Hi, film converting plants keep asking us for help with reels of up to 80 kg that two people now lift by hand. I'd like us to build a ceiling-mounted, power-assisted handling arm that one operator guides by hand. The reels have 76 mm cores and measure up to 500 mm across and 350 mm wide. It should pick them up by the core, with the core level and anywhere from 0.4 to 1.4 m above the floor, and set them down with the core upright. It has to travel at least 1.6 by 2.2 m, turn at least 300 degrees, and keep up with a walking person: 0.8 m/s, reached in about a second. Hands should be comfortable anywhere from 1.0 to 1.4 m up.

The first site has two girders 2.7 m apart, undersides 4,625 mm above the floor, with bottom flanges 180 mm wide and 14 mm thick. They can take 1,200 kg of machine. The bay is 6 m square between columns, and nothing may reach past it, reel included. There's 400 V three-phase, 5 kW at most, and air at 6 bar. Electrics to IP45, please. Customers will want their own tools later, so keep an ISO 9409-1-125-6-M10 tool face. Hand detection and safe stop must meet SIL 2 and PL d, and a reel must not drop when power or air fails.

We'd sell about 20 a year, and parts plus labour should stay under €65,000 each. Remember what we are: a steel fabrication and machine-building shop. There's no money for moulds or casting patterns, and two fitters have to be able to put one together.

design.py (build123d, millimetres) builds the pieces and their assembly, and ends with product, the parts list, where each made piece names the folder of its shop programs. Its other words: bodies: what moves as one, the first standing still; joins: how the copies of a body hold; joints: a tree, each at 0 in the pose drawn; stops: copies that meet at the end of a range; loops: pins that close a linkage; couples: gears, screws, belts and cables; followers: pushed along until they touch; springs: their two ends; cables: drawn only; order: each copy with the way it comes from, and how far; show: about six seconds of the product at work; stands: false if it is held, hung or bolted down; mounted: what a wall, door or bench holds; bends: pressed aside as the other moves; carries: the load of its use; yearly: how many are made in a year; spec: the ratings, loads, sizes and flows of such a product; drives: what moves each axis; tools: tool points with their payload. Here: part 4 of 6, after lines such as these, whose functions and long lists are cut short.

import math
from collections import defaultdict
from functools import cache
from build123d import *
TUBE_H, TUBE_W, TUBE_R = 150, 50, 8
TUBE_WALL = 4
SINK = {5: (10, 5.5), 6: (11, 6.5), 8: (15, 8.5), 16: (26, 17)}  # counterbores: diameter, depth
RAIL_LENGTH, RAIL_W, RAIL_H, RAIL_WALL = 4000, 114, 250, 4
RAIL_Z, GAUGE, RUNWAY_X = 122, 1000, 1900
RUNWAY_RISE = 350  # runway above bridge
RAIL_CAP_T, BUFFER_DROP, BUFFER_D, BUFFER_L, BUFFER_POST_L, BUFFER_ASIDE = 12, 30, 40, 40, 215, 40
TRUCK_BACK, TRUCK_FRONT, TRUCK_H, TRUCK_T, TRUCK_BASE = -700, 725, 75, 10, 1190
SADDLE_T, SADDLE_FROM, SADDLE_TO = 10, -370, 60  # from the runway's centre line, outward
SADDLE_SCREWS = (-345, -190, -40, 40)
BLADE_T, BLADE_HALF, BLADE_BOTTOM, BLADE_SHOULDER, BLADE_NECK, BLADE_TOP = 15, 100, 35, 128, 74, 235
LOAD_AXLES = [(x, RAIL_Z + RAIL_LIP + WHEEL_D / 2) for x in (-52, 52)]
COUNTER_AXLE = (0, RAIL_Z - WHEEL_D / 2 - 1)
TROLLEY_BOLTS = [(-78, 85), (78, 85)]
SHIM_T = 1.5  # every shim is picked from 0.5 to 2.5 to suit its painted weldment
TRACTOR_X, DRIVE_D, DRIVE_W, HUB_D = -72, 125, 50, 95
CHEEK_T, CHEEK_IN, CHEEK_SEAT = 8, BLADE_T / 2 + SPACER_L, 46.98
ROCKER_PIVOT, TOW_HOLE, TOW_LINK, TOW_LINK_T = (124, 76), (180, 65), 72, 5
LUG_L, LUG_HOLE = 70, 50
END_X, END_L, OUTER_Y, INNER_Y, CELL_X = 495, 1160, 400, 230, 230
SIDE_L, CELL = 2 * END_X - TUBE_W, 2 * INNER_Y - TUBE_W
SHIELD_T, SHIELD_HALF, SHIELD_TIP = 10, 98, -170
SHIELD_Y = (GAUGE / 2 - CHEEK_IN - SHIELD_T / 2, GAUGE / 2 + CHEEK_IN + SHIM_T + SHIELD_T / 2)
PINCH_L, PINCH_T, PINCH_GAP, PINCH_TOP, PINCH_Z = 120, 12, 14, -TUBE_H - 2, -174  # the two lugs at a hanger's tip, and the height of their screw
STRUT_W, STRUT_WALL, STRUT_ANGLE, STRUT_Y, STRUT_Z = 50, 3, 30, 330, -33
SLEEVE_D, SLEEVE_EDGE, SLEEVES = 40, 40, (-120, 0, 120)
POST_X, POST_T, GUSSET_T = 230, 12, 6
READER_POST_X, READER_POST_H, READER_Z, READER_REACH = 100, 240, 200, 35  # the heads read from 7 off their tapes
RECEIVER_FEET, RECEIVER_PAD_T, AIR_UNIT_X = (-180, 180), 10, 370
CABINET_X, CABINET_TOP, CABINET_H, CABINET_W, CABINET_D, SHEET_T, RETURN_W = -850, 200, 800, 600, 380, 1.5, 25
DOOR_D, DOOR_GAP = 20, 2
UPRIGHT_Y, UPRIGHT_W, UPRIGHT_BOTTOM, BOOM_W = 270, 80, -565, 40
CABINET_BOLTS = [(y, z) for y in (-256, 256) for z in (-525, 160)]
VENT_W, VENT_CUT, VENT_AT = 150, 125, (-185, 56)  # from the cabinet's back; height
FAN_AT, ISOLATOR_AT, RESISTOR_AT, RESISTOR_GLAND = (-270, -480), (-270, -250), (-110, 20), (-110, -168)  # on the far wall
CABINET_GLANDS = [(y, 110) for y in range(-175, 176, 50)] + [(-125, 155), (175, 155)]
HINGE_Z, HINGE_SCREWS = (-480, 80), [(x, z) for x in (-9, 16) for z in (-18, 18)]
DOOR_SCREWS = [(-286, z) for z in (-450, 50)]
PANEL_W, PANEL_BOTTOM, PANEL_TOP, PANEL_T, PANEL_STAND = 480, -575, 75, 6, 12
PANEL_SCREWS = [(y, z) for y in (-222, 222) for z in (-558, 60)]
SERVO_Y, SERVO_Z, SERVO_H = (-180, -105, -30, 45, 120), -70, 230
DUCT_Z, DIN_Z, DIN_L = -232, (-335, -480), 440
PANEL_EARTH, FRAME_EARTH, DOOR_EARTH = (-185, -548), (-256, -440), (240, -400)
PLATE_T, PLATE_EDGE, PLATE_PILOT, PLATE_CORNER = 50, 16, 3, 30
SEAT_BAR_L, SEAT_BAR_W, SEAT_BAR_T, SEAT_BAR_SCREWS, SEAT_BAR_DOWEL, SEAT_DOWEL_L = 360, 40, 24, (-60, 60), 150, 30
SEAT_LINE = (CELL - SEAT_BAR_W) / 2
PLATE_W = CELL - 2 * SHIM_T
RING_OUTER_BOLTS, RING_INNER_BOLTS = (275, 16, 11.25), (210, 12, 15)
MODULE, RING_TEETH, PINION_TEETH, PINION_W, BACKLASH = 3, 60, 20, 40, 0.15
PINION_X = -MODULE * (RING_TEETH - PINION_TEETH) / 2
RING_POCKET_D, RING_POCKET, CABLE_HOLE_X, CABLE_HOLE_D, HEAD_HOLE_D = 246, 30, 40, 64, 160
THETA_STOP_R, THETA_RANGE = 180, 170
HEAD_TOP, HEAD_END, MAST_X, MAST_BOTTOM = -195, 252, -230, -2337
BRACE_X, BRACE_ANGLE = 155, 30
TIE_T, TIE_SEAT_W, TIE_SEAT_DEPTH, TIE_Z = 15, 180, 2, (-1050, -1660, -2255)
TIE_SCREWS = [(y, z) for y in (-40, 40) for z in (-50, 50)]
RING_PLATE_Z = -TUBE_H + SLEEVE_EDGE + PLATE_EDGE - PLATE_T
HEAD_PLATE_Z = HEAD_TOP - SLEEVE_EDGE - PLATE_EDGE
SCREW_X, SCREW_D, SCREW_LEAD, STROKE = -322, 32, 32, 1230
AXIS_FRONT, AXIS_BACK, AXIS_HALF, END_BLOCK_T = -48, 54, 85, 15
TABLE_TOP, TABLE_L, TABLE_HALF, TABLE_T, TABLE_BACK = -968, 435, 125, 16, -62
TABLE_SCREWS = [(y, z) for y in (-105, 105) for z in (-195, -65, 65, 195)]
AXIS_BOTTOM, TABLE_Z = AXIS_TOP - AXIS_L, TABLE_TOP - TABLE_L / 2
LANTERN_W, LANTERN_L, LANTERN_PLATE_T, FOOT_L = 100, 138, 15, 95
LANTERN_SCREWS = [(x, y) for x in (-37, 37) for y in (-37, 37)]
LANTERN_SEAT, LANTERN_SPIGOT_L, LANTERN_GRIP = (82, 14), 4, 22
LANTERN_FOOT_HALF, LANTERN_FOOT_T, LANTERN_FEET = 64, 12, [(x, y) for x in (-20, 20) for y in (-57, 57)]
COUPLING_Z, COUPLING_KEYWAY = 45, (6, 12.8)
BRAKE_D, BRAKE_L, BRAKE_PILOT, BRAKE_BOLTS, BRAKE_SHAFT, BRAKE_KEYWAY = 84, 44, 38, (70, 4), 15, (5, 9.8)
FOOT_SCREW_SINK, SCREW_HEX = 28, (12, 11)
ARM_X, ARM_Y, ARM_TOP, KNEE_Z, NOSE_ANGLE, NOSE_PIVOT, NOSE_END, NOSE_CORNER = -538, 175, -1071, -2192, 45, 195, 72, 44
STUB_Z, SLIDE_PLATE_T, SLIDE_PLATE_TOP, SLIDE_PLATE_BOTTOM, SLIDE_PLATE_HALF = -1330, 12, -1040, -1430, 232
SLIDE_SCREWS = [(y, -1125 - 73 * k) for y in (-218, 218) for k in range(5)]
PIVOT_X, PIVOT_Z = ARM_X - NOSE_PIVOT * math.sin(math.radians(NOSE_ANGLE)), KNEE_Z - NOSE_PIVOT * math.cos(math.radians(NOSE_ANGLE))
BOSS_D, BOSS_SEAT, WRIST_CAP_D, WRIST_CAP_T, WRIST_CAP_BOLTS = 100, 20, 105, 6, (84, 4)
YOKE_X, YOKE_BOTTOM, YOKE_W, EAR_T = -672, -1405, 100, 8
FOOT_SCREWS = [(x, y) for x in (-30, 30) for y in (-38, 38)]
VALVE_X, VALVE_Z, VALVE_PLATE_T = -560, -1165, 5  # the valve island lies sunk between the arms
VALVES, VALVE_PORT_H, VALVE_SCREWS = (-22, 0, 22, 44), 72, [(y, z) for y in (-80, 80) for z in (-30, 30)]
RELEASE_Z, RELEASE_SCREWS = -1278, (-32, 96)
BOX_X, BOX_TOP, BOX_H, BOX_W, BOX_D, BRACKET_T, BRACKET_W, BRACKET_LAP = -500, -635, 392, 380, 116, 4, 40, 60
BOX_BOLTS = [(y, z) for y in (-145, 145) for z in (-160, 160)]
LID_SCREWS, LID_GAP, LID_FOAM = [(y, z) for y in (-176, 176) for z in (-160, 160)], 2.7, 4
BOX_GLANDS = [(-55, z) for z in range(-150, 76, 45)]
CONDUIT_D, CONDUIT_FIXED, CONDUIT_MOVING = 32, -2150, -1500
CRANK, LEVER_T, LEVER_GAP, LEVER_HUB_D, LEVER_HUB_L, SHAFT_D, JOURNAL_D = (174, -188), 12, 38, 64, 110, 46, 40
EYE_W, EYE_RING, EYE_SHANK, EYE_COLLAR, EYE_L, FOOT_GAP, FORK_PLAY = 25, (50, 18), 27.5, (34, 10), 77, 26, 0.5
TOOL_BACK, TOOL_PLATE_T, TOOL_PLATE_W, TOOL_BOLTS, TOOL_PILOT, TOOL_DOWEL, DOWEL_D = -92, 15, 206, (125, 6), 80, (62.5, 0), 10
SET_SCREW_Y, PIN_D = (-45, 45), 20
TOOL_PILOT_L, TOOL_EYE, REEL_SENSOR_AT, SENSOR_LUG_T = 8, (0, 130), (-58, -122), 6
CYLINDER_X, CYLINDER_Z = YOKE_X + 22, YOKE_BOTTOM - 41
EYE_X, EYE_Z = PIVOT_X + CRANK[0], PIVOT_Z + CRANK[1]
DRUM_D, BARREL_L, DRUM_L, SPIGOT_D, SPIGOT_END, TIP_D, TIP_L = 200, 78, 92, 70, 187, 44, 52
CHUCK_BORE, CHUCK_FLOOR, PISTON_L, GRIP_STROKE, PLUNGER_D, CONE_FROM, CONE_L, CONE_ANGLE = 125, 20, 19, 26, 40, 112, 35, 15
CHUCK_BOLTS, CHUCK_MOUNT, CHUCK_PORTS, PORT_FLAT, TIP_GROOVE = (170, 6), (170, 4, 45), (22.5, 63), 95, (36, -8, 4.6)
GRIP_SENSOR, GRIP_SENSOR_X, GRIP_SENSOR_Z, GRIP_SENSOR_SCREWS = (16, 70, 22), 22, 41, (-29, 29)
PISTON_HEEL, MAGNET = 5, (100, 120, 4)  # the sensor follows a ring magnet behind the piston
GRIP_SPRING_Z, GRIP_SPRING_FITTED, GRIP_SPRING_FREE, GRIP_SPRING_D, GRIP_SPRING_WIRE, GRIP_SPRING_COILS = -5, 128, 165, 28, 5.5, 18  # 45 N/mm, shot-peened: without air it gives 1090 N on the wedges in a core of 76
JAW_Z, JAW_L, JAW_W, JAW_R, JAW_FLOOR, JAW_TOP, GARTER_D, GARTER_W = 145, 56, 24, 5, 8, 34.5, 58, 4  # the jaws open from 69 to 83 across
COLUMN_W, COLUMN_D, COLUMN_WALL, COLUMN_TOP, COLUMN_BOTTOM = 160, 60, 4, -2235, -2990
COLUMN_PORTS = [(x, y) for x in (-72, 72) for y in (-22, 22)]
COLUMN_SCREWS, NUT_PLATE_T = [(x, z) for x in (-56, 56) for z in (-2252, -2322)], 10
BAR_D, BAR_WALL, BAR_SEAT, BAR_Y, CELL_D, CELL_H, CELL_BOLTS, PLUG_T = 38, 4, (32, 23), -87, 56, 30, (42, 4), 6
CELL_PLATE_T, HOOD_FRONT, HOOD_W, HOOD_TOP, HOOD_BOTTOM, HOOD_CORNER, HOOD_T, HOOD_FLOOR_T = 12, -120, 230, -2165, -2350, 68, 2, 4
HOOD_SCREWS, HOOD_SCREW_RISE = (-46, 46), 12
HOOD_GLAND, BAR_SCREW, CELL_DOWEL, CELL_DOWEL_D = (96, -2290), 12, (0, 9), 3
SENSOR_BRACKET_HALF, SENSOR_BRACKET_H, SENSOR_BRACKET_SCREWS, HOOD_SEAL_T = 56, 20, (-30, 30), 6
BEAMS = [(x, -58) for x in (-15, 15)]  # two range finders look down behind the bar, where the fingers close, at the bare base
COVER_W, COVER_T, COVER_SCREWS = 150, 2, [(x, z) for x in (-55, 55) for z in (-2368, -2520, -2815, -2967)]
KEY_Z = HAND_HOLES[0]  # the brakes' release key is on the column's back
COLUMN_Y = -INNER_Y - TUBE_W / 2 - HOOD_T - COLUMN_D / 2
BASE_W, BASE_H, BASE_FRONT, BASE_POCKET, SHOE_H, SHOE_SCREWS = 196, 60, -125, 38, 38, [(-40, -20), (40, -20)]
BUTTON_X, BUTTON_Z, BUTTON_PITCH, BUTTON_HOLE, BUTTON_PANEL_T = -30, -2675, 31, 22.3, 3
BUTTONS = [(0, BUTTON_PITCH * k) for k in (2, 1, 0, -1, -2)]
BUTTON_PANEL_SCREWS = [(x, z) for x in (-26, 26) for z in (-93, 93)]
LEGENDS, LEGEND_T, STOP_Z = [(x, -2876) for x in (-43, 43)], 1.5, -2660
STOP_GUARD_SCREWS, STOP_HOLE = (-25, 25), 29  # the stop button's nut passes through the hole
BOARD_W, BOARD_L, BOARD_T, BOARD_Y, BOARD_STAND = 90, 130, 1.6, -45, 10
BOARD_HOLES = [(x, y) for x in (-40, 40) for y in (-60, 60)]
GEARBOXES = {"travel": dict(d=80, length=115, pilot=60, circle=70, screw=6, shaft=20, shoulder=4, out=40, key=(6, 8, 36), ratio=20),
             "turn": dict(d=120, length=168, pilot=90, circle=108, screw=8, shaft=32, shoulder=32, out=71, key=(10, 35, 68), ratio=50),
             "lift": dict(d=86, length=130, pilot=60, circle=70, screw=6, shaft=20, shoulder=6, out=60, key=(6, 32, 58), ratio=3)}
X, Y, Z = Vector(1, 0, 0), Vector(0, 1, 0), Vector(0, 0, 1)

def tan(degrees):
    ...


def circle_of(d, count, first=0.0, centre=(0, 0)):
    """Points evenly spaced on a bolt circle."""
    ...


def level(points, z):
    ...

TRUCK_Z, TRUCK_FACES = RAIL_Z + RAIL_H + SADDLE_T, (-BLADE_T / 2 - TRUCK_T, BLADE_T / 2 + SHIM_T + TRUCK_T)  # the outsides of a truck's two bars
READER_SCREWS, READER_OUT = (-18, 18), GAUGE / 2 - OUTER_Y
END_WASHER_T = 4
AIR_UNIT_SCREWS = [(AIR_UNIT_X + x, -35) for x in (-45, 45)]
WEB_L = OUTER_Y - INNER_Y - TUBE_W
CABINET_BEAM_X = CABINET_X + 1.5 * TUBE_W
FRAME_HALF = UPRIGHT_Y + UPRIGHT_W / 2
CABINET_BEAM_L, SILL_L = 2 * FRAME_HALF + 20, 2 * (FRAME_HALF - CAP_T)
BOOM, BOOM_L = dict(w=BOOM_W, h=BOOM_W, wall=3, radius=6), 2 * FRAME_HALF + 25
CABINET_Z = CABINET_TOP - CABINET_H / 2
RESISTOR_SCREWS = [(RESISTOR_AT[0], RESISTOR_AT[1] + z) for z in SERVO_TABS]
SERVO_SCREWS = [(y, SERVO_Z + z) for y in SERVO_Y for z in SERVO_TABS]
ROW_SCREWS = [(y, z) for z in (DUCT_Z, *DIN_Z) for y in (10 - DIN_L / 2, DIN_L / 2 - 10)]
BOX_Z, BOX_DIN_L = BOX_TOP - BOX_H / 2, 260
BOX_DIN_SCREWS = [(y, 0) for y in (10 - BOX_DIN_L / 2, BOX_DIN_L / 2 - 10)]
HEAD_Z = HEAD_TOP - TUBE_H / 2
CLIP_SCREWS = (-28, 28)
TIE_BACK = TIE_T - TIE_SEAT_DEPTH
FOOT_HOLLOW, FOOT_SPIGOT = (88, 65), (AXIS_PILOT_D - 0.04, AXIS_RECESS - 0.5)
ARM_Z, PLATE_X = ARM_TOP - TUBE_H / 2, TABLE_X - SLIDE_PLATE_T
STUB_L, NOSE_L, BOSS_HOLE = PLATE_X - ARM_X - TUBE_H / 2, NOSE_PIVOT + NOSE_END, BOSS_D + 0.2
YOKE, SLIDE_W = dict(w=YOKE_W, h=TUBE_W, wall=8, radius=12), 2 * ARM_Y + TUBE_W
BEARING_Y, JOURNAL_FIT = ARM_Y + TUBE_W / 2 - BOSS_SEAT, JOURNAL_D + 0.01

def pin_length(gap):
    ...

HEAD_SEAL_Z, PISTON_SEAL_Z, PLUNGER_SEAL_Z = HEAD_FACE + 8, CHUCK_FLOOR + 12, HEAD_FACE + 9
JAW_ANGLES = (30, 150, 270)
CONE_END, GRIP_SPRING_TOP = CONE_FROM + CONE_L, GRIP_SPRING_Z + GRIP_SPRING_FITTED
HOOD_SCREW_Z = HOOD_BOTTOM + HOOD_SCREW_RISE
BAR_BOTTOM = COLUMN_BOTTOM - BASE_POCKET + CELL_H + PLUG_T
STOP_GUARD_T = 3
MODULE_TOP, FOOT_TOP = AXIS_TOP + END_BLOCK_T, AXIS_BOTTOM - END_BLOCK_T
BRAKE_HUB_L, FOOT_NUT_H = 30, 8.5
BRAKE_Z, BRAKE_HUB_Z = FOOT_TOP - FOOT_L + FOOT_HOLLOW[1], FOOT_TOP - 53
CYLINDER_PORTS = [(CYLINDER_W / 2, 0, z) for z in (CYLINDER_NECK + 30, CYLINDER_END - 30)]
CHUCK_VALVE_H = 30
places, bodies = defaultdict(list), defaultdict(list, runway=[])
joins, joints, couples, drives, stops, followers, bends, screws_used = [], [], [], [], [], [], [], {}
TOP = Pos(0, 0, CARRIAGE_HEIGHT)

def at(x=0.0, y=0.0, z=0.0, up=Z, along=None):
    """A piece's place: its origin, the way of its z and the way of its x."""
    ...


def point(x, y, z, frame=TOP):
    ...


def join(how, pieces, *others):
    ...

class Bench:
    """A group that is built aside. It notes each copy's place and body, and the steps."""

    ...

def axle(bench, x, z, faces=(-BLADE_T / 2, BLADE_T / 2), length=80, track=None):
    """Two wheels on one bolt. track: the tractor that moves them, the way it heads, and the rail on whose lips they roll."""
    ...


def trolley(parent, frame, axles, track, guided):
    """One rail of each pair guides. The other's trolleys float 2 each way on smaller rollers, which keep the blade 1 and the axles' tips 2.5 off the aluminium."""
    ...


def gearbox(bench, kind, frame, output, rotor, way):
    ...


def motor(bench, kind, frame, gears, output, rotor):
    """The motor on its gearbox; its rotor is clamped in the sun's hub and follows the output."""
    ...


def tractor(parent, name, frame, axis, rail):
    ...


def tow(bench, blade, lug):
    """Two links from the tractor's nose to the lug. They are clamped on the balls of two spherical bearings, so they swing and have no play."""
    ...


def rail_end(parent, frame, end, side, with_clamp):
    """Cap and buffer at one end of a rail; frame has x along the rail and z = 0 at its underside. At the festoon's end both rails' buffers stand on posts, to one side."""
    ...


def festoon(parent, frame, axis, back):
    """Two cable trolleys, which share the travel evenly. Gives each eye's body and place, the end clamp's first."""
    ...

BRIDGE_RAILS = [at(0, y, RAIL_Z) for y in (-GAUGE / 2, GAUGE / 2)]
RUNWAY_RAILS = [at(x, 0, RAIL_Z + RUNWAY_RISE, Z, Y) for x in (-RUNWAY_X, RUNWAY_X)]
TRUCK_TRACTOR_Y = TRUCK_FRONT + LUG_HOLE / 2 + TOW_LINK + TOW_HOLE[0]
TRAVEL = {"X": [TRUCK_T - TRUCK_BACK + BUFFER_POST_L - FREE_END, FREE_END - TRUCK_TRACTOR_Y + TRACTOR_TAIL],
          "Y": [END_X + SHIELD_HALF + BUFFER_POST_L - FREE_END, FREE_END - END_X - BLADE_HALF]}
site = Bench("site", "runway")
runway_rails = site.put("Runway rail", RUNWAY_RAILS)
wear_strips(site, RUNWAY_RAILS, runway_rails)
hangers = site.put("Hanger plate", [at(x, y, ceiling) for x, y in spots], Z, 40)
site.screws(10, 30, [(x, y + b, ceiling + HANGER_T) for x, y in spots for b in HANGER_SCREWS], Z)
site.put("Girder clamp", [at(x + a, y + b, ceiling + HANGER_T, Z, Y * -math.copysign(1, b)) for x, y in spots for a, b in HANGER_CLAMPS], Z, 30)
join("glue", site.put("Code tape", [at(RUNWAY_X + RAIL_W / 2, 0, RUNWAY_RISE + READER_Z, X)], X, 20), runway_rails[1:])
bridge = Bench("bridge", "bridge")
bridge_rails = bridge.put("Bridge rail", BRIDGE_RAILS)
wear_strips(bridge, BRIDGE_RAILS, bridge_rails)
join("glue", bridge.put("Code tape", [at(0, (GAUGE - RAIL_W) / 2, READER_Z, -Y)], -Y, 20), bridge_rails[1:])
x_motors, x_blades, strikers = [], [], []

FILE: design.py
for n, (side, rail_name) in enumerate(zip((-1, 1), runway_rails), 1):
    x = side * RUNWAY_X
    truck = bridge.aside(f"end truck {n}")
    bars = truck.put("Truck bar", [at(x + TRUCK_FACES[0], 0, TRUCK_Z, X)])
    lug = truck.put("Tow lug", [at(x - BLADE_T / 2, TRUCK_FRONT - LUG_HOLE / 2, RUNWAY_RISE + TOW_HOLE[1], X)], X, 30)
    join("weld", bars, lug)
    bars += truck.put("Truck bar", [at(x + TRUCK_FACES[1] - TRUCK_T, 0, TRUCK_Z, X)], X, 30)
    saddle_plate = truck.put("Saddle", [at(x, 0, TRUCK_Z - SADDLE_T, Z, X * side)], -Z, 30)
    strikers += truck.put("Striker", [at(x, TRUCK_BACK, RUNWAY_RISE + RAIL_Z - BUFFER_DROP, -Y)], -Y, 30)
    join("weld", bars, saddle_plate, strikers[-1:])
    if side > 0:
        join("weld", truck.put("Reader arm", [at(x, 0, RUNWAY_RISE + RAIL_Z, -Y)], X, 30), bars[1:])
    bridge.take(truck, Z, 50)
    bridge.screws(10, 25, [(x + side * a, y, TRUCK_Z) for a in SADDLE_SCREWS for y in (-GAUGE / 2, GAUGE / 2)], Z)
    for y in (-TRUCK_BASE / 2, TRUCK_BASE / 2):
        frame = at(x, y, RUNWAY_RISE, Z, Y)
        bridge.take(trolley(bridge, frame, LOAD_AXLES, (f"X{n}", -Y, rail_name), guided=side < 0)[0], Z, 120)
        slot = bridge.within(frame)
        for a, z in [*TROLLEY_BOLTS, COUNTER_AXLE]:
            slot.put("Trolley shim", [at(a, -BLADE_T / 2, z, -Y)], Z, [Vector(-a / 4, 0, 44), Y * -60])
        slot.bolts(60, [(a, -TRUCK_FACES[1], z) for a, z in TROLLEY_BOLTS], -Y, TRUCK_FACES[1] - TRUCK_FACES[0])
        axle(slot, *COUNTER_AXLE, (-TRUCK_FACES[1], -TRUCK_FACES[0]), 110)
    frame = at(x, TRUCK_TRACTOR_Y, RUNWAY_RISE, Z, -Y)
    group, by, blade = tractor(bridge, f"X{n}", frame, "X", rail_name)
    bridge.take(group, Y, 100)
    tow(bridge.within(frame), blade, lug[0])
    x_motors.append(by)
    x_blades.append(blade)
bridge.put("Read head", [at(RUNWAY_X + READER_OUT, -TRUCK_T, RUNWAY_RISE + READER_Z, -Y, Z)], -Y, 40)
bridge.screws(5, 30, [(RUNWAY_X + READER_OUT, -TRUCK_T - 24, RUNWAY_RISE + READER_Z + z) for z in READER_SCREWS], -Y)

# The carriage's weldment
frame_z = -TUBE_H / 2
carriage = Bench("manipulator", "carriage")
ends = carriage.put("End tube", [at(-END_X, -END_L / 2, frame_z, X)])
sides = carriage.put("Side tube", [at(-SIDE_L / 2, y, frame_z, -Y) for y in (-OUTER_Y, OUTER_Y)], X, 50)
sides += carriage.put("Air side tube", [at(-SIDE_L / 2, row * INNER_Y, frame_z, Y * -row) for row in (-1, 1)], X, 50)
ends += carriage.put("End tube", [at(END_X, -END_L / 2, frame_z, X)], X, 50)
join("weld", sides, ends)
for side in (-1, 1):
    aside = carriage.aside(f"cell tube {side + 2}")
    cross = aside.put("Cell tube", [at(side * CELL_X, -CELL / 2, frame_z, X)])
    join("weld", aside.put("Sleeve", [at(side * CELL / 2, y, SLEEVE_EDGE - TUBE_H, X * side) for y in SLEEVES], X * side, 60), cross)
    join("weld", aside.put("Seat bar", [at(side * SEAT_LINE, 0, RING_PLATE_Z + PLATE_T, Z, Y * side)], X * -side, 30), cross)
    carriage.take(aside, Z, 170)
    join("weld", cross, sides[2:])
    for k, row in enumerate((-1, 1)):
        web = carriage.put("Web tube", [at(side * CELL_X, row * (INNER_Y + TUBE_W / 2) - WEB_L * (row < 0), frame_z, X)], Z, 170)
        join("weld", web, [sides[k], sides[k + 2]])
        way = Vector(-side * math.cos(math.radians(STRUT_ANGLE)), -row * math.sin(math.radians(STRUT_ANGLE)), 0)
        strut = carriage.put("Corner strut", [at(side * SIDE_L / 2, row * STRUT_Y, STRUT_Z, Z * -side * row, way)], Z, 80)
        join("weld", strut, [ends[side > 0], sides[k + 2]])
shields = []
for row in (-1, 1):
    for x, end in zip((-END_X, END_X), ends):
        aside, y = carriage.aside(f"hanger {len(places['Shield plate']) // 2 + 1}"), row * sum(SHIELD_Y) / 2
        lugs = aside.put("Pinch lug", [at(x + side.X * PINCH_GAP / 2, y, 0, side, Y * side.X) for side in (-X, X)])
        plates = aside.put("Shield plate", [at(x, row * middle + SHIELD_T / 2, 0, -Y) for middle in SHIELD_Y], Z, 40)
        join("weld", plates, lugs, [end])
        carriage.take(aside, Y * row, 160)
        carriage.bolts(55, [(x - PINCH_GAP / 2 - PINCH_T, y, PINCH_Z)], -X, PINCH_GAP + 2 * PINCH_T)
        shields += plates[1:] * (x < 0)
    caps = carriage.put("Tube cap", [at(x, row * END_L / 2, frame_z, Y * row) for x in (-END_X, END_X)], Y * row, 20)
    joins.extend([a, b, "weld"] for a, b in zip(caps, ends))
post = carriage.put("Tow post", [at(POST_X, 0, 0, X)], Z, 170)
gussets = carriage.put("Post gusset", [at(POST_X + POST_T, -OUTER_Y, 0, -Y), at(POST_X, -OUTER_Y - GUSSET_T, 0, Y, -X)], Z, 60)
join("weld", post + gussets, sides[:1])
lug = carriage.put("Tow lug", [at(POST_X, -(GAUGE + BLADE_T) / 2, TOW_HOLE[1], Y, -X)], -X, 30)
join("weld", gussets + lug, post)
join("weld", carriage.put("Receiver pad", [at(END_X, 0, 0)], Z, 20), ends[1:])
post = carriage.put("Reader post", [at(READER_POST_X, OUTER_Y, 0, X, Z)], Z, 30)
join("weld", post, sides[1:2], carriage.put("Square cap", [at(READER_POST_X, OUTER_Y, READER_POST_H)], Z, 20))
arms = carriage.put("Cabinet arm", [at(CABINET_BEAM_X + TUBE_W / 2, y, frame_z, -Y) for y in (-INNER_Y, INNER_Y)], -X, 30)
beam = carriage.put("Cabinet beam", [at(CABINET_BEAM_X, -CABINET_BEAM_L / 2, frame_z, X)], -X, 30)
join("weld", arms, ends[:1], beam)
upright_x = CABINET_X + TUBE_W / 2
uprights = carriage.put("Upright", [at(upright_x, y, UPRIGHT_BOTTOM, -X, Z) for y in (-UPRIGHT_Y, UPRIGHT_Y)], -X, 30)
sill = carriage.put("Sill", [at(upright_x, -SILL_L / 2, UPRIGHT_BOTTOM - STRUT_W / 2, X)], -Z, 30)
join("weld", uprights, beam, sill, carriage.put("Festoon boom", [at(upright_x, FRAME_HALF - BOOM_L, CABINET_TOP + BOOM_W / 2, X)], Z, 30))
for row in (-1, 1):
    join("weld", carriage.put("Tube cap", [at(CABINET_BEAM_X, row * CABINET_BEAM_L / 2, frame_z, Y * row)], Y * row, 20), beam)
    join("weld", carriage.put("Square cap", [at(upright_x, row * SILL_L / 2, UPRIGHT_BOTTOM - STRUT_W / 2, Y * row)], Y * row, 20), sill)

# The turning axis: ring plate, drive, slewing ring and head plate
table = carriage.aside("turntable")
ring_top, seat = RING_PLATE_Z + PLATE_PILOT, at(PINION_X, 0, RING_PLATE_Z + PLATE_T - RING_POCKET)
pinion_z = seat.position.Z - GEARBOXES["turn"]["shoulder"] - PINION_W
ring_plate = table.put("Ring plate", [at(0, 0, RING_PLATE_Z)])
join("press", table.put("Seat dowel", [at(side * SEAT_LINE, side * SEAT_BAR_DOWEL, RING_PLATE_Z + PLATE_T - SEAT_DOWEL_L / 2) for side in (-1, 1)], Z, 30), ring_plate)
join("press", table.put("Cable grip", [at(CABLE_HOLE_X, 0, seat.position.Z)], Z, 60), ring_plate)
gears = gearbox(table, "turn", seat, "pinion", "theta rotor", Z)
table.screws(8, 30, level(circle_of(GEARBOXES["turn"]["circle"], 4, 45, (PINION_X, 0)), ring_top), -Z)
pinion = table.put("Pinion", [at(PINION_X, 0, pinion_z)], -Z, 60, "pinion")
table.put("Large washer", [at(PINION_X, 0, pinion_z, -Z)], -Z, 20, "pinion")
table.screws(10, 25, [(PINION_X, 0, pinion_z - END_WASHER_T)], -Z, body="pinion")
rings = table.unit([("Slewing ring outer", None), ("Slewing ring inner", "head")], at(0, 0, ring_top), -Z, 90)
table.screws(10, 70, level(circle_of(*RING_OUTER_BOLTS), RING_PLATE_Z + PLATE_T), Z, extra=100)
table.put("Turn buffer", [at(-THETA_STOP_R, 0, RING_PLATE_Z, -Z)], -Z, 30)
aside = table.aside("head plate", body="head")
plate = aside.put("Head plate", [at(0, 0, HEAD_PLATE_Z)])
join("press", aside.put("Seat dowel", [at(row * SEAT_BAR_DOWEL, row * SEAT_LINE, HEAD_PLATE_Z - SEAT_DOWEL_L / 2) for row in (-1, 1)], -Z, 30), plate)
aside.put("Turn buffer", [at(THETA_STOP_R, 0, HEAD_PLATE_Z + PLATE_T)], Z, 30)
table.take(aside, -Z, 80)
table.screws(10, 70, level(circle_of(*RING_INNER_BOLTS), HEAD_PLATE_Z), -Z, body="head")
theta_motor = motor(table, "turn", seat, gears, "pinion", "theta rotor")
carriage.take(table, -Z, 500)
carriage.screws(10, 45, [(side * SEAT_LINE, y, RING_PLATE_Z + PLATE_T + SEAT_BAR_T) for side in (-1, 1) for y in SEAT_BAR_SCREWS], Z, extra=40)
sleeve_grip = CELL / 2 + TUBE_W - SINK[16][1]
for side in (-1, 1):
    carriage.put("Shim", [at(side * PLATE_W / 2, 0, SLEEVE_EDGE - TUBE_H, X * side, Y * side)], -Z, 160)
    carriage.screws(16, 60, [(side * sleeve_grip, y, SLEEVE_EDGE - TUBE_H) for y in SLEEVES], X * side, extra=10)

# The head frame's weldment: two masts, each with a head beam and a brace
head = Bench("head", "head")
masts, lean = [], Vector(-math.sin(math.radians(BRACE_ANGLE)), 0, -math.cos(math.radians(BRACE_ANGLE)))
for row in (-1, 1):
    y, aside = row * INNER_Y, head.aside(f"mast {row + 2}")
    beam = aside.put("Head beam", [at(MAST_X, y, HEAD_Z, -Y)])
    join("weld", aside.put("Sleeve", [at(x, row * CELL / 2, HEAD_TOP - SLEEVE_EDGE, Y * row) for x in SLEEVES], Y * row, 60), beam)
    join("weld", aside.put("Seat bar", [at(0, row * SEAT_LINE, HEAD_PLATE_Z, -Z, X * row)], Y * -row, 30), beam)
    join("weld", aside.put("Tube cap", [at(HEAD_END, y, HEAD_Z, X)], X, 20), beam)
    mast = aside.put("Mast", [at(MAST_X, y, HEAD_Z, -Y, -Z)], -Z, 170)
    if row < 0:
        join("weld", aside.put("Nut plate", [at(MAST_X, y - TUBE_W / 2 + TUBE_WALL + NUT_PLATE_T, MAST_BOTTOM, -Y)], -Z, 110), mast)
    join("weld", mast, beam, aside.put("Tube cap", [at(MAST_X, y, MAST_BOTTOM, -Z, Y)], -Z, 20))
    join("weld", aside.put("Brace", [at(BRACE_X, y, HEAD_TOP - TUBE_H, -Y, lean)], -Y, 70), beam, mast)
    head.take(aside, Y, 60 * (row > 0))
    masts += mast
    if row < 0:
        ties = head.put("Tie plate", [at(SCREW_X + AXIS_BACK, 0, z, X) for z in TIE_Z], Y, 30)
join("weld", ties, masts)

# The lifting axis: a closed linear module, with the drive on top and the second brake in the foot
lift = head.aside("lifting axis", Pos(SCREW_X, 0, 0))
module, saddle, screw = lift.step(lift.copies("Lift module", [at()]) + lift.copies("Lift carriage", [at()], "slide") + lift.copies("Ball screw", [at(along=-X)], "ball screw"), Z, 0)
coupling = lift.put("Coupling", [at(0, 0, MODULE_TOP + COUPLING_Z, Z, -X)], Z, 50, "ball screw")
aside, seat = lift.aside("lifting drive"), at(0, 0, MODULE_TOP + LANTERN_L + LANTERN_PLATE_T, Z, -X)
aside.put("Gearbox plate", [at(0, 0, seat.position.Z, -Z)])
gears = gearbox(aside, "lift", seat, "ball screw", "Z rotor", Z)
aside.screws(6, 30, level(circle_of(GEARBOXES["lift"]["circle"], 4, 45), MODULE_TOP + LANTERN_L - LANTERN_SPIGOT_L), -Z)
aside.put("Coupling housing", [at(0, 0, MODULE_TOP)], -Z, 60)
aside.screws(8, 35, level(LANTERN_SCREWS, MODULE_TOP + LANTERN_L - LANTERN_GRIP), -Z, extra=LANTERN_L - LANTERN_GRIP)
z_motor = motor(aside, "lift", seat, gears, "ball screw", "Z rotor")
lift.take(aside, Z, 140)
join("clamp", coupling, [screw, gears[1]])
lift.screws(6, 25, level(LANTERN_FEET, MODULE_TOP + LANTERN_FOOT_T), Z)
lift.put("Screw brake hub", [at(0, 0, BRAKE_HUB_Z, Z, -X)], -Z, 70, "ball screw")
lift.put("Foot nut", [at(0, 0, BRAKE_HUB_Z - FOOT_NUT_H)], -Z, 40, "ball screw")
lift.put("Screw foot", [at(0, 0, FOOT_TOP - FOOT_L)], -Z, 100)
lift.screws(6, 80, level(LANTERN_SCREWS, FOOT_TOP - FOOT_L + FOOT_SCREW_SINK), -Z, extra=FOOT_SCREW_SINK)
brake = lift.put("Screw brake", [at(0, 0, BRAKE_Z, Z, -X)], -Z, FOOT_HOLLOW[1] + 20)
lift.screws(5, 55, level(circle_of(*BRAKE_BOLTS), BRAKE_Z - BRAKE_L), -Z, extra=20)
join("press", lift.put("Brake cap", [at(0, 0, BRAKE_Z - BRAKE_L)], -Z, 40), brake)
lift.put("Table", [at(TABLE_BACK - TABLE_T, 0, TABLE_Z, X)], -X, 30, "slide")
lift.screws(8, 20, [(TABLE_BACK - TABLE_T + SINK[8][1], y, TABLE_Z + z) for y, z in TABLE_SCREWS], -X, body="slide")
head.take(lift, -X, 120)
head.screws(8, 25, [(SCREW_X + AXIS_BACK + TIE_BACK, y, tie + z) for tie in TIE_Z for y, z in TIE_SCREWS], X)

# The slide's weldment: two arms on one plate
slide = Bench("slide", "slide")
plate = slide.put("Slide plate", [at(PLATE_X, 0, TABLE_Z, X)])
arms, shoulders, bosses = [], [], []
nose_way = Vector(-math.sin(math.radians(NOSE_ANGLE)), 0, -math.cos(math.radians(NOSE_ANGLE)))
for row in (-1, 1):
    y, aside = row * ARM_Y, slide.aside(f"arm {row + 2}")
    nose_place = at(ARM_X, y, KNEE_Z, -Y, nose_way)
    nose = aside.put("Nose", [nose_place])
    boss = aside.put("Wrist boss", [at(PIVOT_X, y - row * TUBE_W / 2, PIVOT_Z, Y * row)], Y * row, 60)
    join("weld", nose, boss, aside.put("Nose cap", [nose_place * Pos(NOSE_L, 0, 0)], nose_way, 60))
    arm = aside.put("Slide arm", [at(ARM_X, y, ARM_Z, -Y, -Z)], Z, 80)
    shoulder = aside.put("Shoulder", [at(ARM_X, y, ARM_Z, -Y)], X, 170)
    stub = aside.put("Stub", [at(ARM_X + TUBE_H / 2, y, STUB_Z, -Y)], X, 30)
    join("weld", arm, nose, shoulder, stub)
    slide.take(aside, -X, 40)
    join("weld", shoulder + stub, plate)
    arms, shoulders, bosses = arms + arm, shoulders + shoulder, bosses + boss
ears = slide.put("Yoke ear", [at(YOKE_X, -SLIDE_W / 2, YOKE_BOTTOM, -Y)], -Y, 20)
yoke = slide.put("Yoke", [at(YOKE_X, -SLIDE_W / 2, YOKE_BOTTOM + TUBE_W / 2, Z, Y)], -X, 80)
ears += slide.put("Yoke ear", [at(YOKE_X, SLIDE_W / 2 + EAR_T, YOKE_BOTTOM, -Y)], Y, 20)
join("weld", ears, yoke)
joins.extend([a, b, "weld"] for a, b in zip(ears, arms))
join("weld", slide.put("Box bracket", [at(BOX_X, 0, BOX_Z)], Z, 80), shoulders)
join("weld", slide.put("Valve plate", [at(VALVE_X, 0, VALVE_Z, X)], -X, 80), arms)
head.take(slide, -X, 60)
head.body = "slide"
head.screws(8, 25, [(PLATE_X, y, z) for y, z in SLIDE_SCREWS], -X)

# The core chuck
tool_x = PIVOT_X + TOOL_BACK
tool_frame = at(tool_x - TOOL_PLATE_T, 0, PIVOT_Z, -X, -Y)
chuck = head.aside("chuck", tool_frame, "wrist")
barrel = chuck.put("Chuck barrel", [at()])
chuck.put("Chuck check valve", [at(0, PORT_FLAT, z, Y) for z in CHUCK_PORTS], Y, 20)
chuck.put("Air fitting", [at(0, PORT_FLAT + CHUCK_VALVE_H, z, Y) for z in CHUCK_PORTS], Y, 20)
chuck.put("Grip sensor", [at(GRIP_SENSOR_X, PORT_FLAT, GRIP_SENSOR_Z, Y)], Y, 40)
chuck.screws(5, 30, [(GRIP_SENSOR_X, PORT_FLAT + GRIP_SENSOR[2], GRIP_SENSOR_Z + z) for z in GRIP_SENSOR_SCREWS], Y)
grip_spring = chuck.put("Grip spring", [at(0, 0, GRIP_SPRING_Z)], Z, 90)
aside = chuck.aside("chuck piston", body="piston")
piston = aside.put("Chuck piston", [at()])
for piece, z in (("Piston seal", PISTON_SEAL_Z), ("Plunger seal", PLUNGER_SEAL_Z)):
    join("press", aside.put(piece, [at(0, 0, z)], Z, 140), piston)
join("glue", aside.put("Piston magnet", [at(0, 0, CHUCK_FLOOR + PISTON_HEEL - MAGNET[2])], -Z, 20), piston)
chuck.take(aside, Z, 100)
aside = chuck.aside("chuck head")
spigot = aside.put("Chuck head", [at()])
join("press", aside.put("Piston seal", [at(0, 0, HEAD_SEAL_Z)], -Z, 30), spigot)
aside.put("Chuck tip", [at(0, 0, SPIGOT_END)], Z, 25)
aside.screws(4, 12, [(0, TIP_GROOVE[0] / 2 + 12, SPIGOT_END + TIP_GROOVE[1])], Y, "ISO4026")
chuck.take(aside, Z, 120)
chuck.screws(6, 20, level(circle_of(*CHUCK_BOLTS), DRUM_L - SINK[6][1]), Z)
jaws = []
for n, angle in enumerate(JAW_ANGLES, 1):
    out = Vector(math.cos(math.radians(angle)), math.sin(math.radians(angle)), 0)
    jaws += chuck.put("Jaw", [at(0, 0, JAW_Z, out.cross(Z), out)], out, 45, f"jaw {n}")
    chuck.joint(f"jaw {n}", "slide", out * JAW_TOP + Z * JAW_Z, out, range=[0, GRIP_STROKE * tan(CONE_ANGLE)])
    followers.append({"joint": f"jaw {n}", "between": [jaws[-1], piston[0]], "toward": -1})
garter = chuck.put("Garter ring", [at(0, 0, JAW_Z)], Z, 110)
bends += [[garter[0], jaw] for jaw in jaws]
seats = [point(x, y, JAW_Z, chuck.frame) for x, y in circle_of(GARTER_D + 3, 3, JAW_ANGLES[0])]
springs = [{"copy": garter[0], "from": ["jaw 1", seats[0]], "to": ["jaw 3", seats[2]]},
           {"copy": grip_spring[0], "from": ["wrist", point(0, 0, GRIP_SPRING_Z, chuck.frame)], "to": ["piston", point(0, 0, GRIP_SPRING_TOP, chuck.frame)]}]
chuck.joint("grip", "slide", (0, 0, CHUCK_FLOOR), Z, moves="piston", range=[0, GRIP_STROKE])

# The wrist: tilt cylinder, lever, shaft and bearings
head.put("Cylinder foot", [at(YOKE_X, 0, YOKE_BOTTOM, -Z)], -Z, 30)
head.screws(8, 20, [(YOKE_X + x, y, YOKE_BOTTOM - 12) for x, y in FOOT_SCREWS], -Z)
rod_way = Vector(EYE_X - CYLINDER_X, 0, EYE_Z - CYLINDER_Z).normalized()
cylinder_frame = at(CYLINDER_X, 0, CYLINDER_Z, rod_way, Y.cross(rod_way))
aside = head.aside("tilt cylinder", cylinder_frame, "barrel")
cylinder = aside.unit([("Cylinder barrel", None), ("Cylinder rod", "rod")], at())
aside.put("Check valve", [at(*port, X) for port in CYLINDER_PORTS], X, 20)
head.take(aside, -X, 400)
lever = head.aside("lever", body="wrist")
hub = lever.put("Lever hub", [at(PIVOT_X, 0, PIVOT_Z, Y)])
cheeks = [lever.put("Lever cheek", [at(PIVOT_X, row * (LEVER_GAP + LEVER_T) / 2 + LEVER_T / 2, PIVOT_Z, -Y)], Y * row, 50)[0] for row in (-1, 1)]
tool_plate = lever.put("Tool plate", [at(tool_x, 0, PIVOT_Z, -X, -Y)], -X, 30)
sensor_x, sensor_z = PIVOT_X + REEL_SENSOR_AT[0], PIVOT_Z + REEL_SENSOR_AT[1]
join("weld", cheeks, hub, tool_plate, lever.put("Sensor lug", [at(sensor_x - SENSOR_LUG_T, 0, sensor_z, X)], -Z, 60))
lever.put("Reel sensor", [at(sensor_x, 0, sensor_z, X)], X, 50)
join("press", lever.within(tool_frame).put("Tool dowel", [at(*TOOL_DOWEL, -9)], Z, 30), tool_plate)
lever.take(chuck, -X, 40)
lever.screws(8, 100, [point(x, y, DRUM_L - SINK[8][1], tool_frame) for x, y in circle_of(*CHUCK_MOUNT)], -X)
head.take(lever, -X, 350)
shaft = head.put("Wrist shaft", [at(PIVOT_X, 0, PIVOT_Z, Y)], -Y, SLIDE_W + 20, "wrist")
for side, boss in zip((-Y, Y), bosses):  # each bearing is pressed by both rings, with the anvil on the shaft's other end; the caps follow
    inner, outer = head.unit([("Wrist bearing inner ring", "wrist"), ("Wrist bearing outer ring", None)], at(PIVOT_X, side.Y * BEARING_Y, PIVOT_Z, side), side, 40)
    joins.extend([[inner, shaft[0], "press"], [outer, boss, "press"]])
for side in (-Y, Y):
    head.put("Wrist cap", [at(PIVOT_X, side.Y * SLIDE_W / 2, PIVOT_Z, side)], side, 30)
    head.screws(6, 16, [(x, side.Y * (SLIDE_W / 2 + WRIST_CAP_T), z) for x, z in circle_of(*WRIST_CAP_BOLTS, 0, (PIVOT_X, PIVOT_Z))], side)
head.screws(8, 10, [(PIVOT_X + SHAFT_D / 2 + 9.98, y, PIVOT_Z) for y in SET_SCREW_Y], X, "ISO4026", body="wrist")
head.put("Spacer ring", [at(EYE_X, side.Y * (EYE_W + FORK_PLAY) / 2, EYE_Z, side) for side in (-Y, Y)], X, 60, "wrist")
for piece, gap, x, z, body in (("Clevis pin", FOOT_GAP, CYLINDER_X, CYLINDER_Z, "slide"), ("Rod pin", LEVER_GAP, EYE_X, EYE_Z, "wrist")):
    fork, length = gap / 2 + LEVER_T, pin_length(gap)
    head.put(piece, [at(x, fork, z, -Y)], Y, length + 15, body)
    head.put("End washer", [at(x, fork - length, z, -Y)], -Y, 20, body)
    head.screws(10, 16, [(x, fork - length - END_WASHER_T, z)], -Y, "ISO7380", body=body)

# Valves and box on the slide
arm_front = ARM_X - TUBE_H / 2
head.put("Valve island", [at(VALVE_X, 0, VALVE_Z, -X, -Y)], -X, 80)
head.screws(5, 10, [(VALVE_X - 5, y, VALVE_Z + z) for y, z in VALVE_SCREWS], -X, "ISO7380", 60)
head.put("Release valve", [at(arm_front, -ARM_Y, RELEASE_Z, -X, -Y)], -X, 120)
head.screws(4, 8, [(arm_front - 3, -ARM_Y, RELEASE_Z + z) for z in RELEASE_SCREWS], -X, "ISO7380")


def shell(bench, body, end, x, z, h):
    walls = bench.put(body, [at(x, 0, z)])
    for way in (-Z, Z):
        join("weld", bench.put(end, [at(x, 0, z + way.Z * h / 2, way)], way, 40), walls)
    return walls


def glands(bench, spots, way, depth):
    bench.put("Cable gland", [at(*spot, way) for spot in spots], way, 20)
    bench.put("Gland nut", [at(*(Vector(spot) - way * SHEET_T), -way) for spot in spots], -way, [way * -45, X * -depth])


box = head.aside("slide box")
shell(box, "Box body", "Box end", BOX_X, BOX_Z, BOX_H)
glands(box, [(BOX_X + x, BOX_W / 2, BOX_Z + z) for x, z in BOX_GLANDS], Y, BOX_D)
head.take(box, -X, 40)
face = BOX_X - SHEET_T
head.screws(4, 8, [(face, y, BOX_Z + z) for y, z in BOX_BOLTS], -X, "ISO7380", BOX_D)
din = head.put("Short DIN rail", [at(face, 0, BOX_Z, -X, -Y)], -X, BOX_D + 20)
head.screws(4, 8, [(face - 1, y, BOX_Z + z) for y, z in BOX_DIN_SCREWS], -X, "ISO7380", BOX_D)
for piece, y in (("Bus coupler", -80), ("Safe terminal", -23), ("Terminal strip", 50)):
    join("snap", head.put(piece, [at(face, y, BOX_Z, -X, -Y)], -X, BOX_D + 20), din)
lid, face = head.aside("box lid"), BOX_X - BOX_D - LID_GAP - SHEET_T
join("glue", lid.put("Box lid", [at(face, 0, BOX_Z, X)]), lid.put("Box gasket", [at(face + SHEET_T, 0, BOX_Z, X)], X, 20))
head.take(lid, -X, 20)
head.screws(4.2, 9.5, [(face, y, BOX_Z + z) for y, z in LID_SCREWS], -X, "TAPPING")
tie_backs = [Vector(SCREW_X + AXIS_BACK + TIE_BACK, 0, z) for z in TIE_Z]
for body, spot, way in (("slide", Vector(ARM_X, SLIDE_W / 2, CONDUIT_MOVING), Y), ("head", Vector(MAST_X - TUBE_H / 2, INNER_Y, CONDUIT_FIXED), -X), *[("head", spot, X) for spot in tie_backs]):
    head.body = body
    head.put("Conduit clip", [at(*spot, way, Z)], way, 30)
    head.screws(4, 8, [spot + way * 3 + Z * z for z in CLIP_SCREWS], way, "ISO7380")

# The control column
column_frame = Pos(MAST_X, COLUMN_Y, 0)
column = head.aside("control column", column_frame)
front, base_z = -COLUMN_D / 2, COLUMN_BOTTOM - BASE_H


def load_cell(bench, piece, z, way, grip):
    cell = bench.put(piece, [at(0, BAR_Y, z, way)], way, 50)
    bench.screws(5, grip + 8, level(circle_of(*CELL_BOLTS, 45, (0, BAR_Y)), z - way.Z * grip), -way)
    if piece == "Torque cell":  # a twist of the bar goes into it through the cross screw and this dowel, and leads theta
        join("press", bench.put("Cell dowel", [at(CELL_DOWEL[0], BAR_Y + CELL_DOWEL[1], z + CELL_H - 5)], way, 30), cell)
    bench.put("Bar plug", [at(0, BAR_Y, z + way.Z * CELL_H, way)], way, 30)
    bench.screws(8, 35, [(0, BAR_Y, z + way.Z * (CELL_H + 26))], way)


base = column.put("Column base", [at(0, 0, base_z)])
load_cell(column, "Torque cell", COLUMN_BOTTOM - BASE_POCKET, Z, BASE_H - BASE_POCKET)
join("glue", column.put("Channel plug", [at(0, 0, COLUMN_BOTTOM)], Z, 40), base)
column.put("Column", [at(0, 0, COLUMN_BOTTOM)], Z, 30)
column.screws(6, 80, level(COLUMN_PORTS, base_z), -Z)
column.put("Column shoe", [at(0, 0, base_z)], -Z, 30)
column.screws(5, 16, level(SHOE_SCREWS, base_z - 6), -Z, extra=SHOE_H)
aside = column.aside("stop button")
aside.put("Stop guard", [at(COLUMN_W / 2, 0, STOP_Z, X)])
aside.put("Stop button", [at(COLUMN_W / 2 + STOP_GUARD_T, 0, STOP_Z, X)], X, 90)
aside.put("Button nut", [at(COLUMN_W / 2, 0, STOP_Z, -X)], -X, 60)
column.take(aside, X, 70)
column.screws(4, 8, [(COLUMN_W / 2 + STOP_GUARD_T, 0, STOP_Z + z) for z in STOP_GUARD_SCREWS], X, "ISO7380", 20)
column.put("Release key", [at(0, COLUMN_D / 2, KEY_Z, Y)], Y, 60)
column.put("Button nut", [at(0, COLUMN_D / 2 - COLUMN_WALL, KEY_Z, -Y)], -Y, 80)
cover = column.put("Column cover", [at(0, front, COLUMN_BOTTOM, -Y)], -Y, [Z * 3, Y * -20])
front -= COVER_T
column.screws(4, 8, [(x, front, z) for x, z in COVER_SCREWS], -Y, "ISO7380")
panel, face = column.aside("button panel"), front - BUTTON_PANEL_T
panel.put("Button panel", [at(BUTTON_X, front, BUTTON_Z, -Y)])
for colour, (_, z) in zip(("Red", "Green", "Blue", "Red", "Black"), BUTTONS):
    panel.put(f"{colour} button", [at(BUTTON_X, face, BUTTON_Z + z, -Y)], -Y, 60)
panel.put("Button nut", [at(BUTTON_X, front, BUTTON_Z + z, Y) for _, z in BUTTONS], Y, 50)
column.take(panel, -Y, 60)
column.screws(4, 10, [(BUTTON_X + x, face, BUTTON_Z + z) for x, z in BUTTON_PANEL_SCREWS], -Y, "ISO7380")
join("glue", column.put("Legend plate", [at(x, front, z, -Y) for x, z in LEGENDS], -Y, 20), cover)
column.put("Control bar", [at(0, BAR_Y, BAR_BOTTOM)], Z, 40)
column.screws(4, 8, [(BAR_D / 2, BAR_Y, BAR_BOTTOM + BAR_SCREW)], X, "ISO7380")

aside = column.aside("hand sensors")
bracket = aside.put("Sensor bracket", [at(0, 0, HOOD_BOTTOM)])
aside.put("Hand sensor", [at(x, y, HOOD_BOTTOM - HOOD_FLOOR_T, -Z) for x, y in BEAMS], -Z, 50)
column.take(aside, Z, 140)
column.screws(4, 8, [(x, -COLUMN_D / 2 - HOOD_FLOOR_T, HOOD_SCREW_Z) for x in SENSOR_BRACKET_SCREWS], -Y, "ISO7380", 90)
join("glue", column.put("Hood seal", [at(0, 0, HOOD_BOTTOM)], Z, 140), bracket)
aside, deck = column.aside("cell plate"), COLUMN_TOP + CELL_PLATE_T
aside.put("Cell plate", [at(0, 0, COLUMN_TOP)])
load_cell(aside, "Load cell", COLUMN_TOP, -Z, CELL_PLATE_T)
column.take(aside, Z, 80)
column.screws(6, 30, level(COLUMN_PORTS, deck), Z)
column.put("Board spacer", [at(x, BOARD_Y + y, deck) for x, y in BOARD_HOLES], Z, 20)
column.put("Handle board", [at(0, BOARD_Y, deck + BOARD_STAND)], Z, 20)
column.screws(3, 6, [(x, BOARD_Y + y, deck + BOARD_STAND + BOARD_T) for x, y in BOARD_HOLES], Z)
head.frame = TOP * column_frame
back = head.aside("hood back")
plate = back.put("Hood back", [at(0, COLUMN_D / 2 + HOOD_T, HOOD_BOTTOM, -Y)])
join("glue", back.put("Hood gasket", [at(0, COLUMN_D / 2, HOOD_BOTTOM, -Y)], -Y, 20), plate)
back.put("Cable gland", [at(HOOD_GLAND[0], COLUMN_D / 2 + HOOD_T, HOOD_GLAND[1], Y, Z)], Y, 20)
back.put("Gland nut", [at(HOOD_GLAND[0], COLUMN_D / 2, HOOD_GLAND[1], -Y, Z)], -Y, 20)
head.take(back, -Y, 60)
head.take(column, -Y, 40)
head.screws(8, 20, [(x, COLUMN_D / 2 - COLUMN_WALL, z) for x, z in COLUMN_SCREWS], -Y, extra=COLUMN_D)
hood = head.aside("hood")
wrap = hood.put("Hood", [at(0, COLUMN_D / 2, HOOD_BOTTOM, -Y)])
lid = hood.put("Hood front", [at(0, HOOD_FRONT, HOOD_BOTTOM, -Y)], -Y, 20)
join("weld", wrap, lid)
join("weld", hood.put("Hood floor", [at(0, 0, HOOD_BOTTOM - HOOD_FLOOR_T)], -Z, 20), wrap, lid)
head.take(hood, -Y, 180)
head.screws(5, 10, [(x, HOOD_FRONT - HOOD_T, HOOD_SCREW_Z) for x in HOOD_SCREWS], -Y, "ISO7380")
head.frame = TOP
carriage.take(head, -Z, 120)
carriage.screws(10, 45, [(x, row * SEAT_LINE, HEAD_PLATE_Z - SEAT_BAR_T) for row in (-1, 1) for x in SEAT_BAR_SCREWS], -Z, extra=40, body="head")
for row in (-1, 1):
    carriage.put("Shim", [at(0, row * PLATE_W / 2, HEAD_TOP - SLEEVE_EDGE, Y * row, X * row)], X, 420, "head")
    carriage.screws(16, 60, [(x, row * sleeve_grip, HEAD_TOP - SLEEVE_EDGE) for x in SLEEVES], Y * row, extra=10, body="head")

# The cabinet
cabinet = carriage.aside("cabinet")
walls, door_x = shell(cabinet, "Cabinet body", "Cabinet end", CABINET_X, CABINET_Z, CABINET_H), CABINET_X - CABINET_D
join("press", cabinet.put("Panel standoff", [at(CABINET_X, y, z, -X) for y, z in PANEL_SCREWS], X, 25), walls)
join("press", cabinet.put("Clinch nut", [at(door_x + SHEET_T, y, z, X) for y, z in DOOR_SCREWS], X, [X * 10, Y * 50, X * -50]), walls)
glands(cabinet, [(CABINET_X, y, z) for y, z in CABINET_GLANDS], X, CABINET_D)
glands(cabinet, [(CABINET_X + RESISTOR_GLAND[0], CABINET_W / 2, RESISTOR_GLAND[1])], Y, CABINET_D)
join("press", cabinet.put("Clinch nut", [at(CABINET_X + x, CABINET_W / 2 - SHEET_T, z, -Y) for x, z in RESISTOR_SCREWS], -Y, [Y * -60, X * -CABINET_D]), walls)
cabinet.put("Brake resistor", [at(CABINET_X + RESISTOR_AT[0], CABINET_W / 2, RESISTOR_AT[1], Y, -X)], Y, 30)  # outside, in free air
cabinet.screws(6, 12, [(CABINET_X + x, CABINET_W / 2 + 3, z) for x, z in RESISTOR_SCREWS], Y, "ISO7380")
join("snap", cabinet.put("Outlet filter", [at(CABINET_X + VENT_AT[0], -CABINET_W / 2, VENT_AT[1], -Y)], -Y, 40), walls)
cabinet.put("Isolator", [at(CABINET_X + ISOLATOR_AT[0], CABINET_W / 2 - SHEET_T, ISOLATOR_AT[1], Y)], -Y, [Y * -45, X * -180])
cabinet.put("Isolator knob", [at(CABINET_X + ISOLATOR_AT[0], CABINET_W / 2, ISOLATOR_AT[1], Y)], Y, 30)
carriage.take(cabinet, -X, 80)
carriage.screws(6, 12, [(CABINET_X - SHEET_T, y, z) for y, z in CABINET_BOLTS], -X, "ISO7380", CABINET_D)
carriage.put("Earth stud", [at(CABINET_X - SHEET_T, *FRAME_EARTH, -X)], -X, CABINET_D + 20)
join("snap", carriage.put("Filter fan", [at(CABINET_X + FAN_AT[0], CABINET_W / 2, FAN_AT[1], Y, -X)], Y, 70), walls)
panel, panel_x = carriage.aside("switchgear"), CABINET_X - PANEL_STAND - PANEL_T
panel.put("Mounting panel", [at(panel_x, 0, 0, X)])
panel.put("Earth stud", [at(panel_x, *PANEL_EARTH, -X)], -X, 20)
panel.put("Servo drive", [at(panel_x, y, SERVO_Z, -X, -Y) for y in SERVO_Y], -X, 30)
panel.screws(5, 10, [(panel_x - 3, y, z) for y, z in SERVO_SCREWS], -X, "ISO7380")
panel.put("Wiring duct", [at(panel_x, 0, DUCT_Z, -X, -Y)], -X, 30)
din = panel.put("DIN rail", [at(panel_x, 0, z, -X, -Y) for z in DIN_Z], -X, 30)
panel.screws(5, 10, [(panel_x - (2 if z == DUCT_Z else 1), y, z) for y, z in ROW_SCREWS], -X, "ISO7380", 60)
DIN_UNITS = {"Controller": (150, 100, 95), "Safety controller": (90, 100, 115), "Power supply": (65, 125, 125), "Breaker": (54, 85, 72), "Mains filter": (60, 110, 85),
             "Contactor": (45, 80, 95), "Terminal strip": (110, 60, 50), "Bus coupler": (90, 100, 70), "Safe terminal": (24, 100, 70), "Battery unit": (70, 125, 125)}  # wide, high, deep
DIN_ROWS = [(("Controller", -115), ("Safety controller", 15), ("Power supply", 110), ("Battery unit", 182)),
            (("Terminal strip", -135), ("Contactor", -45), ("Contactor", 5), ("Mains filter", 75), ("Breaker", 150))]
for rail_name, z, row in zip(din, DIN_Z, DIN_ROWS):
    for piece, y in row:
        join("snap", panel.put(piece, [at(panel_x, y, z, -X, -Y)], -X, 30), [rail_name])
carriage.take(panel, -X, CABINET_D + 20)
carriage.screws(6, 12, [(panel_x, y, z) for y, z in PANEL_SCREWS], -X, "ISO7380", CABINET_D)
door, face = carriage.aside("door"), door_x - DOOR_GAP - DOOR_D
tray = door.put("Cabinet door", [at(face, 0, CABINET_Z, X)])
join("weld", door.put("Door earth stud", [at(face + SHEET_T, *DOOR_EARTH, X)], X, 40), tray)
join("glue", door.put("Door gasket", [at(face + SHEET_T, 0, CABINET_Z, X)], X, 40), tray)
carriage.take(door, -X, 40)
carriage.put("Door hinge", [at(door_x, CABINET_W / 2, z, Y) for z in HINGE_Z], Y, 20)
carriage.screws(4.2, 9.5, [(door_x + x, CABINET_W / 2 + 3, hinge + z) for hinge in HINGE_Z for x, z in HINGE_SCREWS], Y, "TAPPING")
carriage.screws(6, 30, [(face, y, z) for y, z in DOOR_SCREWS], -X, "ISO7380")

# Air supply, read head, trolleys and tractor on the carriage
carriage.put("Air receiver", [at(END_X, 0, RECEIVER_PAD_T)], Z, 30)
carriage.screws(6, 12, [(END_X, y, RECEIVER_PAD_T + 4) for y in RECEIVER_FEET], Z, "ISO7380")
carriage.put("Air service unit", [at(AIR_UNIT_X, CELL / 2, AIR_UNIT_SCREWS[0][1], -Y)], -Y, 30)
carriage.screws(4, 8, [(x, CELL / 2 - 3, z) for x, z in AIR_UNIT_SCREWS], -Y, "ISO7380")
valve_z = -TUBE_H - AIR_UNIT_SCREWS[0][1]
carriage.put("Safety valve", [at(AIR_UNIT_X, -CELL / 2, valve_z, Y, -X)], Y, 30)
carriage.screws(4, 8, [(x, 3 - CELL / 2, valve_z) for x, _ in AIR_UNIT_SCREWS], Y, "ISO7380")
face = READER_POST_X + STRUT_W / 2
carriage.put("Read head", [at(face, OUTER_Y, READER_Z, X, -Z)], X, 30)
carriage.screws(5, 30, [(face + 24, OUTER_Y, READER_Z + z) for z in READER_SCREWS], X)
y_blades = []
for row in (-1, 1):
    y = row * GAUGE / 2
    for x in (-END_X, END_X):
        group, blade = trolley(carriage, at(x, y, 0), [*LOAD_AXLES, COUNTER_AXLE], ("Y", X, bridge_rails[row > 0]), guided=row < 0)
        y_blades.append(blade)
        carriage.take(group, Z, 120)
        for a, z in TROLLEY_BOLTS:
            carriage.put("Spacer", [at(x + a, y + side.Y * BLADE_T / 2, z, side) for side in (-Y, Y)], X * math.copysign(1, a), 50)
            carriage.put("Trolley shim", [at(x + a, y + row * CHEEK_IN, z, Y * row)], X * math.copysign(1, a), 50)
        carriage.bolts(110, [(x + a, y + row * (CHEEK_IN + SHIM_T + SHIELD_T), z) for a, z in TROLLEY_BOLTS], Y * row, 2 * (CHEEK_IN + SHIELD_T) + SHIM_T)
frame = at(TRACTOR_X, -GAUGE / 2, 0)
group, y_motor, blade = tractor(carriage, "Y", frame, "Y", bridge_rails[0])
carriage.take(group, Z, 220)
tow(carriage.within(frame), blade, lug[0])

# The bridge is run into the runway and the manipulator into the bridge; festoons and caps close the rails.
site.take(bridge, -Y, RAIL_LENGTH / 2 + TRUCK_TRACTOR_Y + 250)
x_eyes = festoon(site, RUNWAY_RAILS[0], "X", -TRAVEL["X"][0])
x_buffers = {end: [rail_end(site, frame, end, side, with_clamp) for frame, side, with_clamp in zip(RUNWAY_RAILS, (1, -1), (end < 0, False))] for end in (-1, 1)}
site.take(carriage, X, RAIL_LENGTH / 2 + 1400)
site.body = "bridge"
y_eyes = festoon(site, BRIDGE_RAILS[0], "Y", -TRAVEL["Y"][0])
y_buffers = {end: [rail_end(site, frame, end, side, with_clamp) for frame, side, with_clamp in zip(BRIDGE_RAILS, (-1, 1), (end < 0, False))] for end in (-1, 1)}

# ---------------------------------------------------------------- axes
TILT_RANGE = 90
site.joint("X", "slide", (0, 0, RAIL_Z + RUNWAY_RISE), Y, "runway", "bridge", range=TRAVEL["X"])
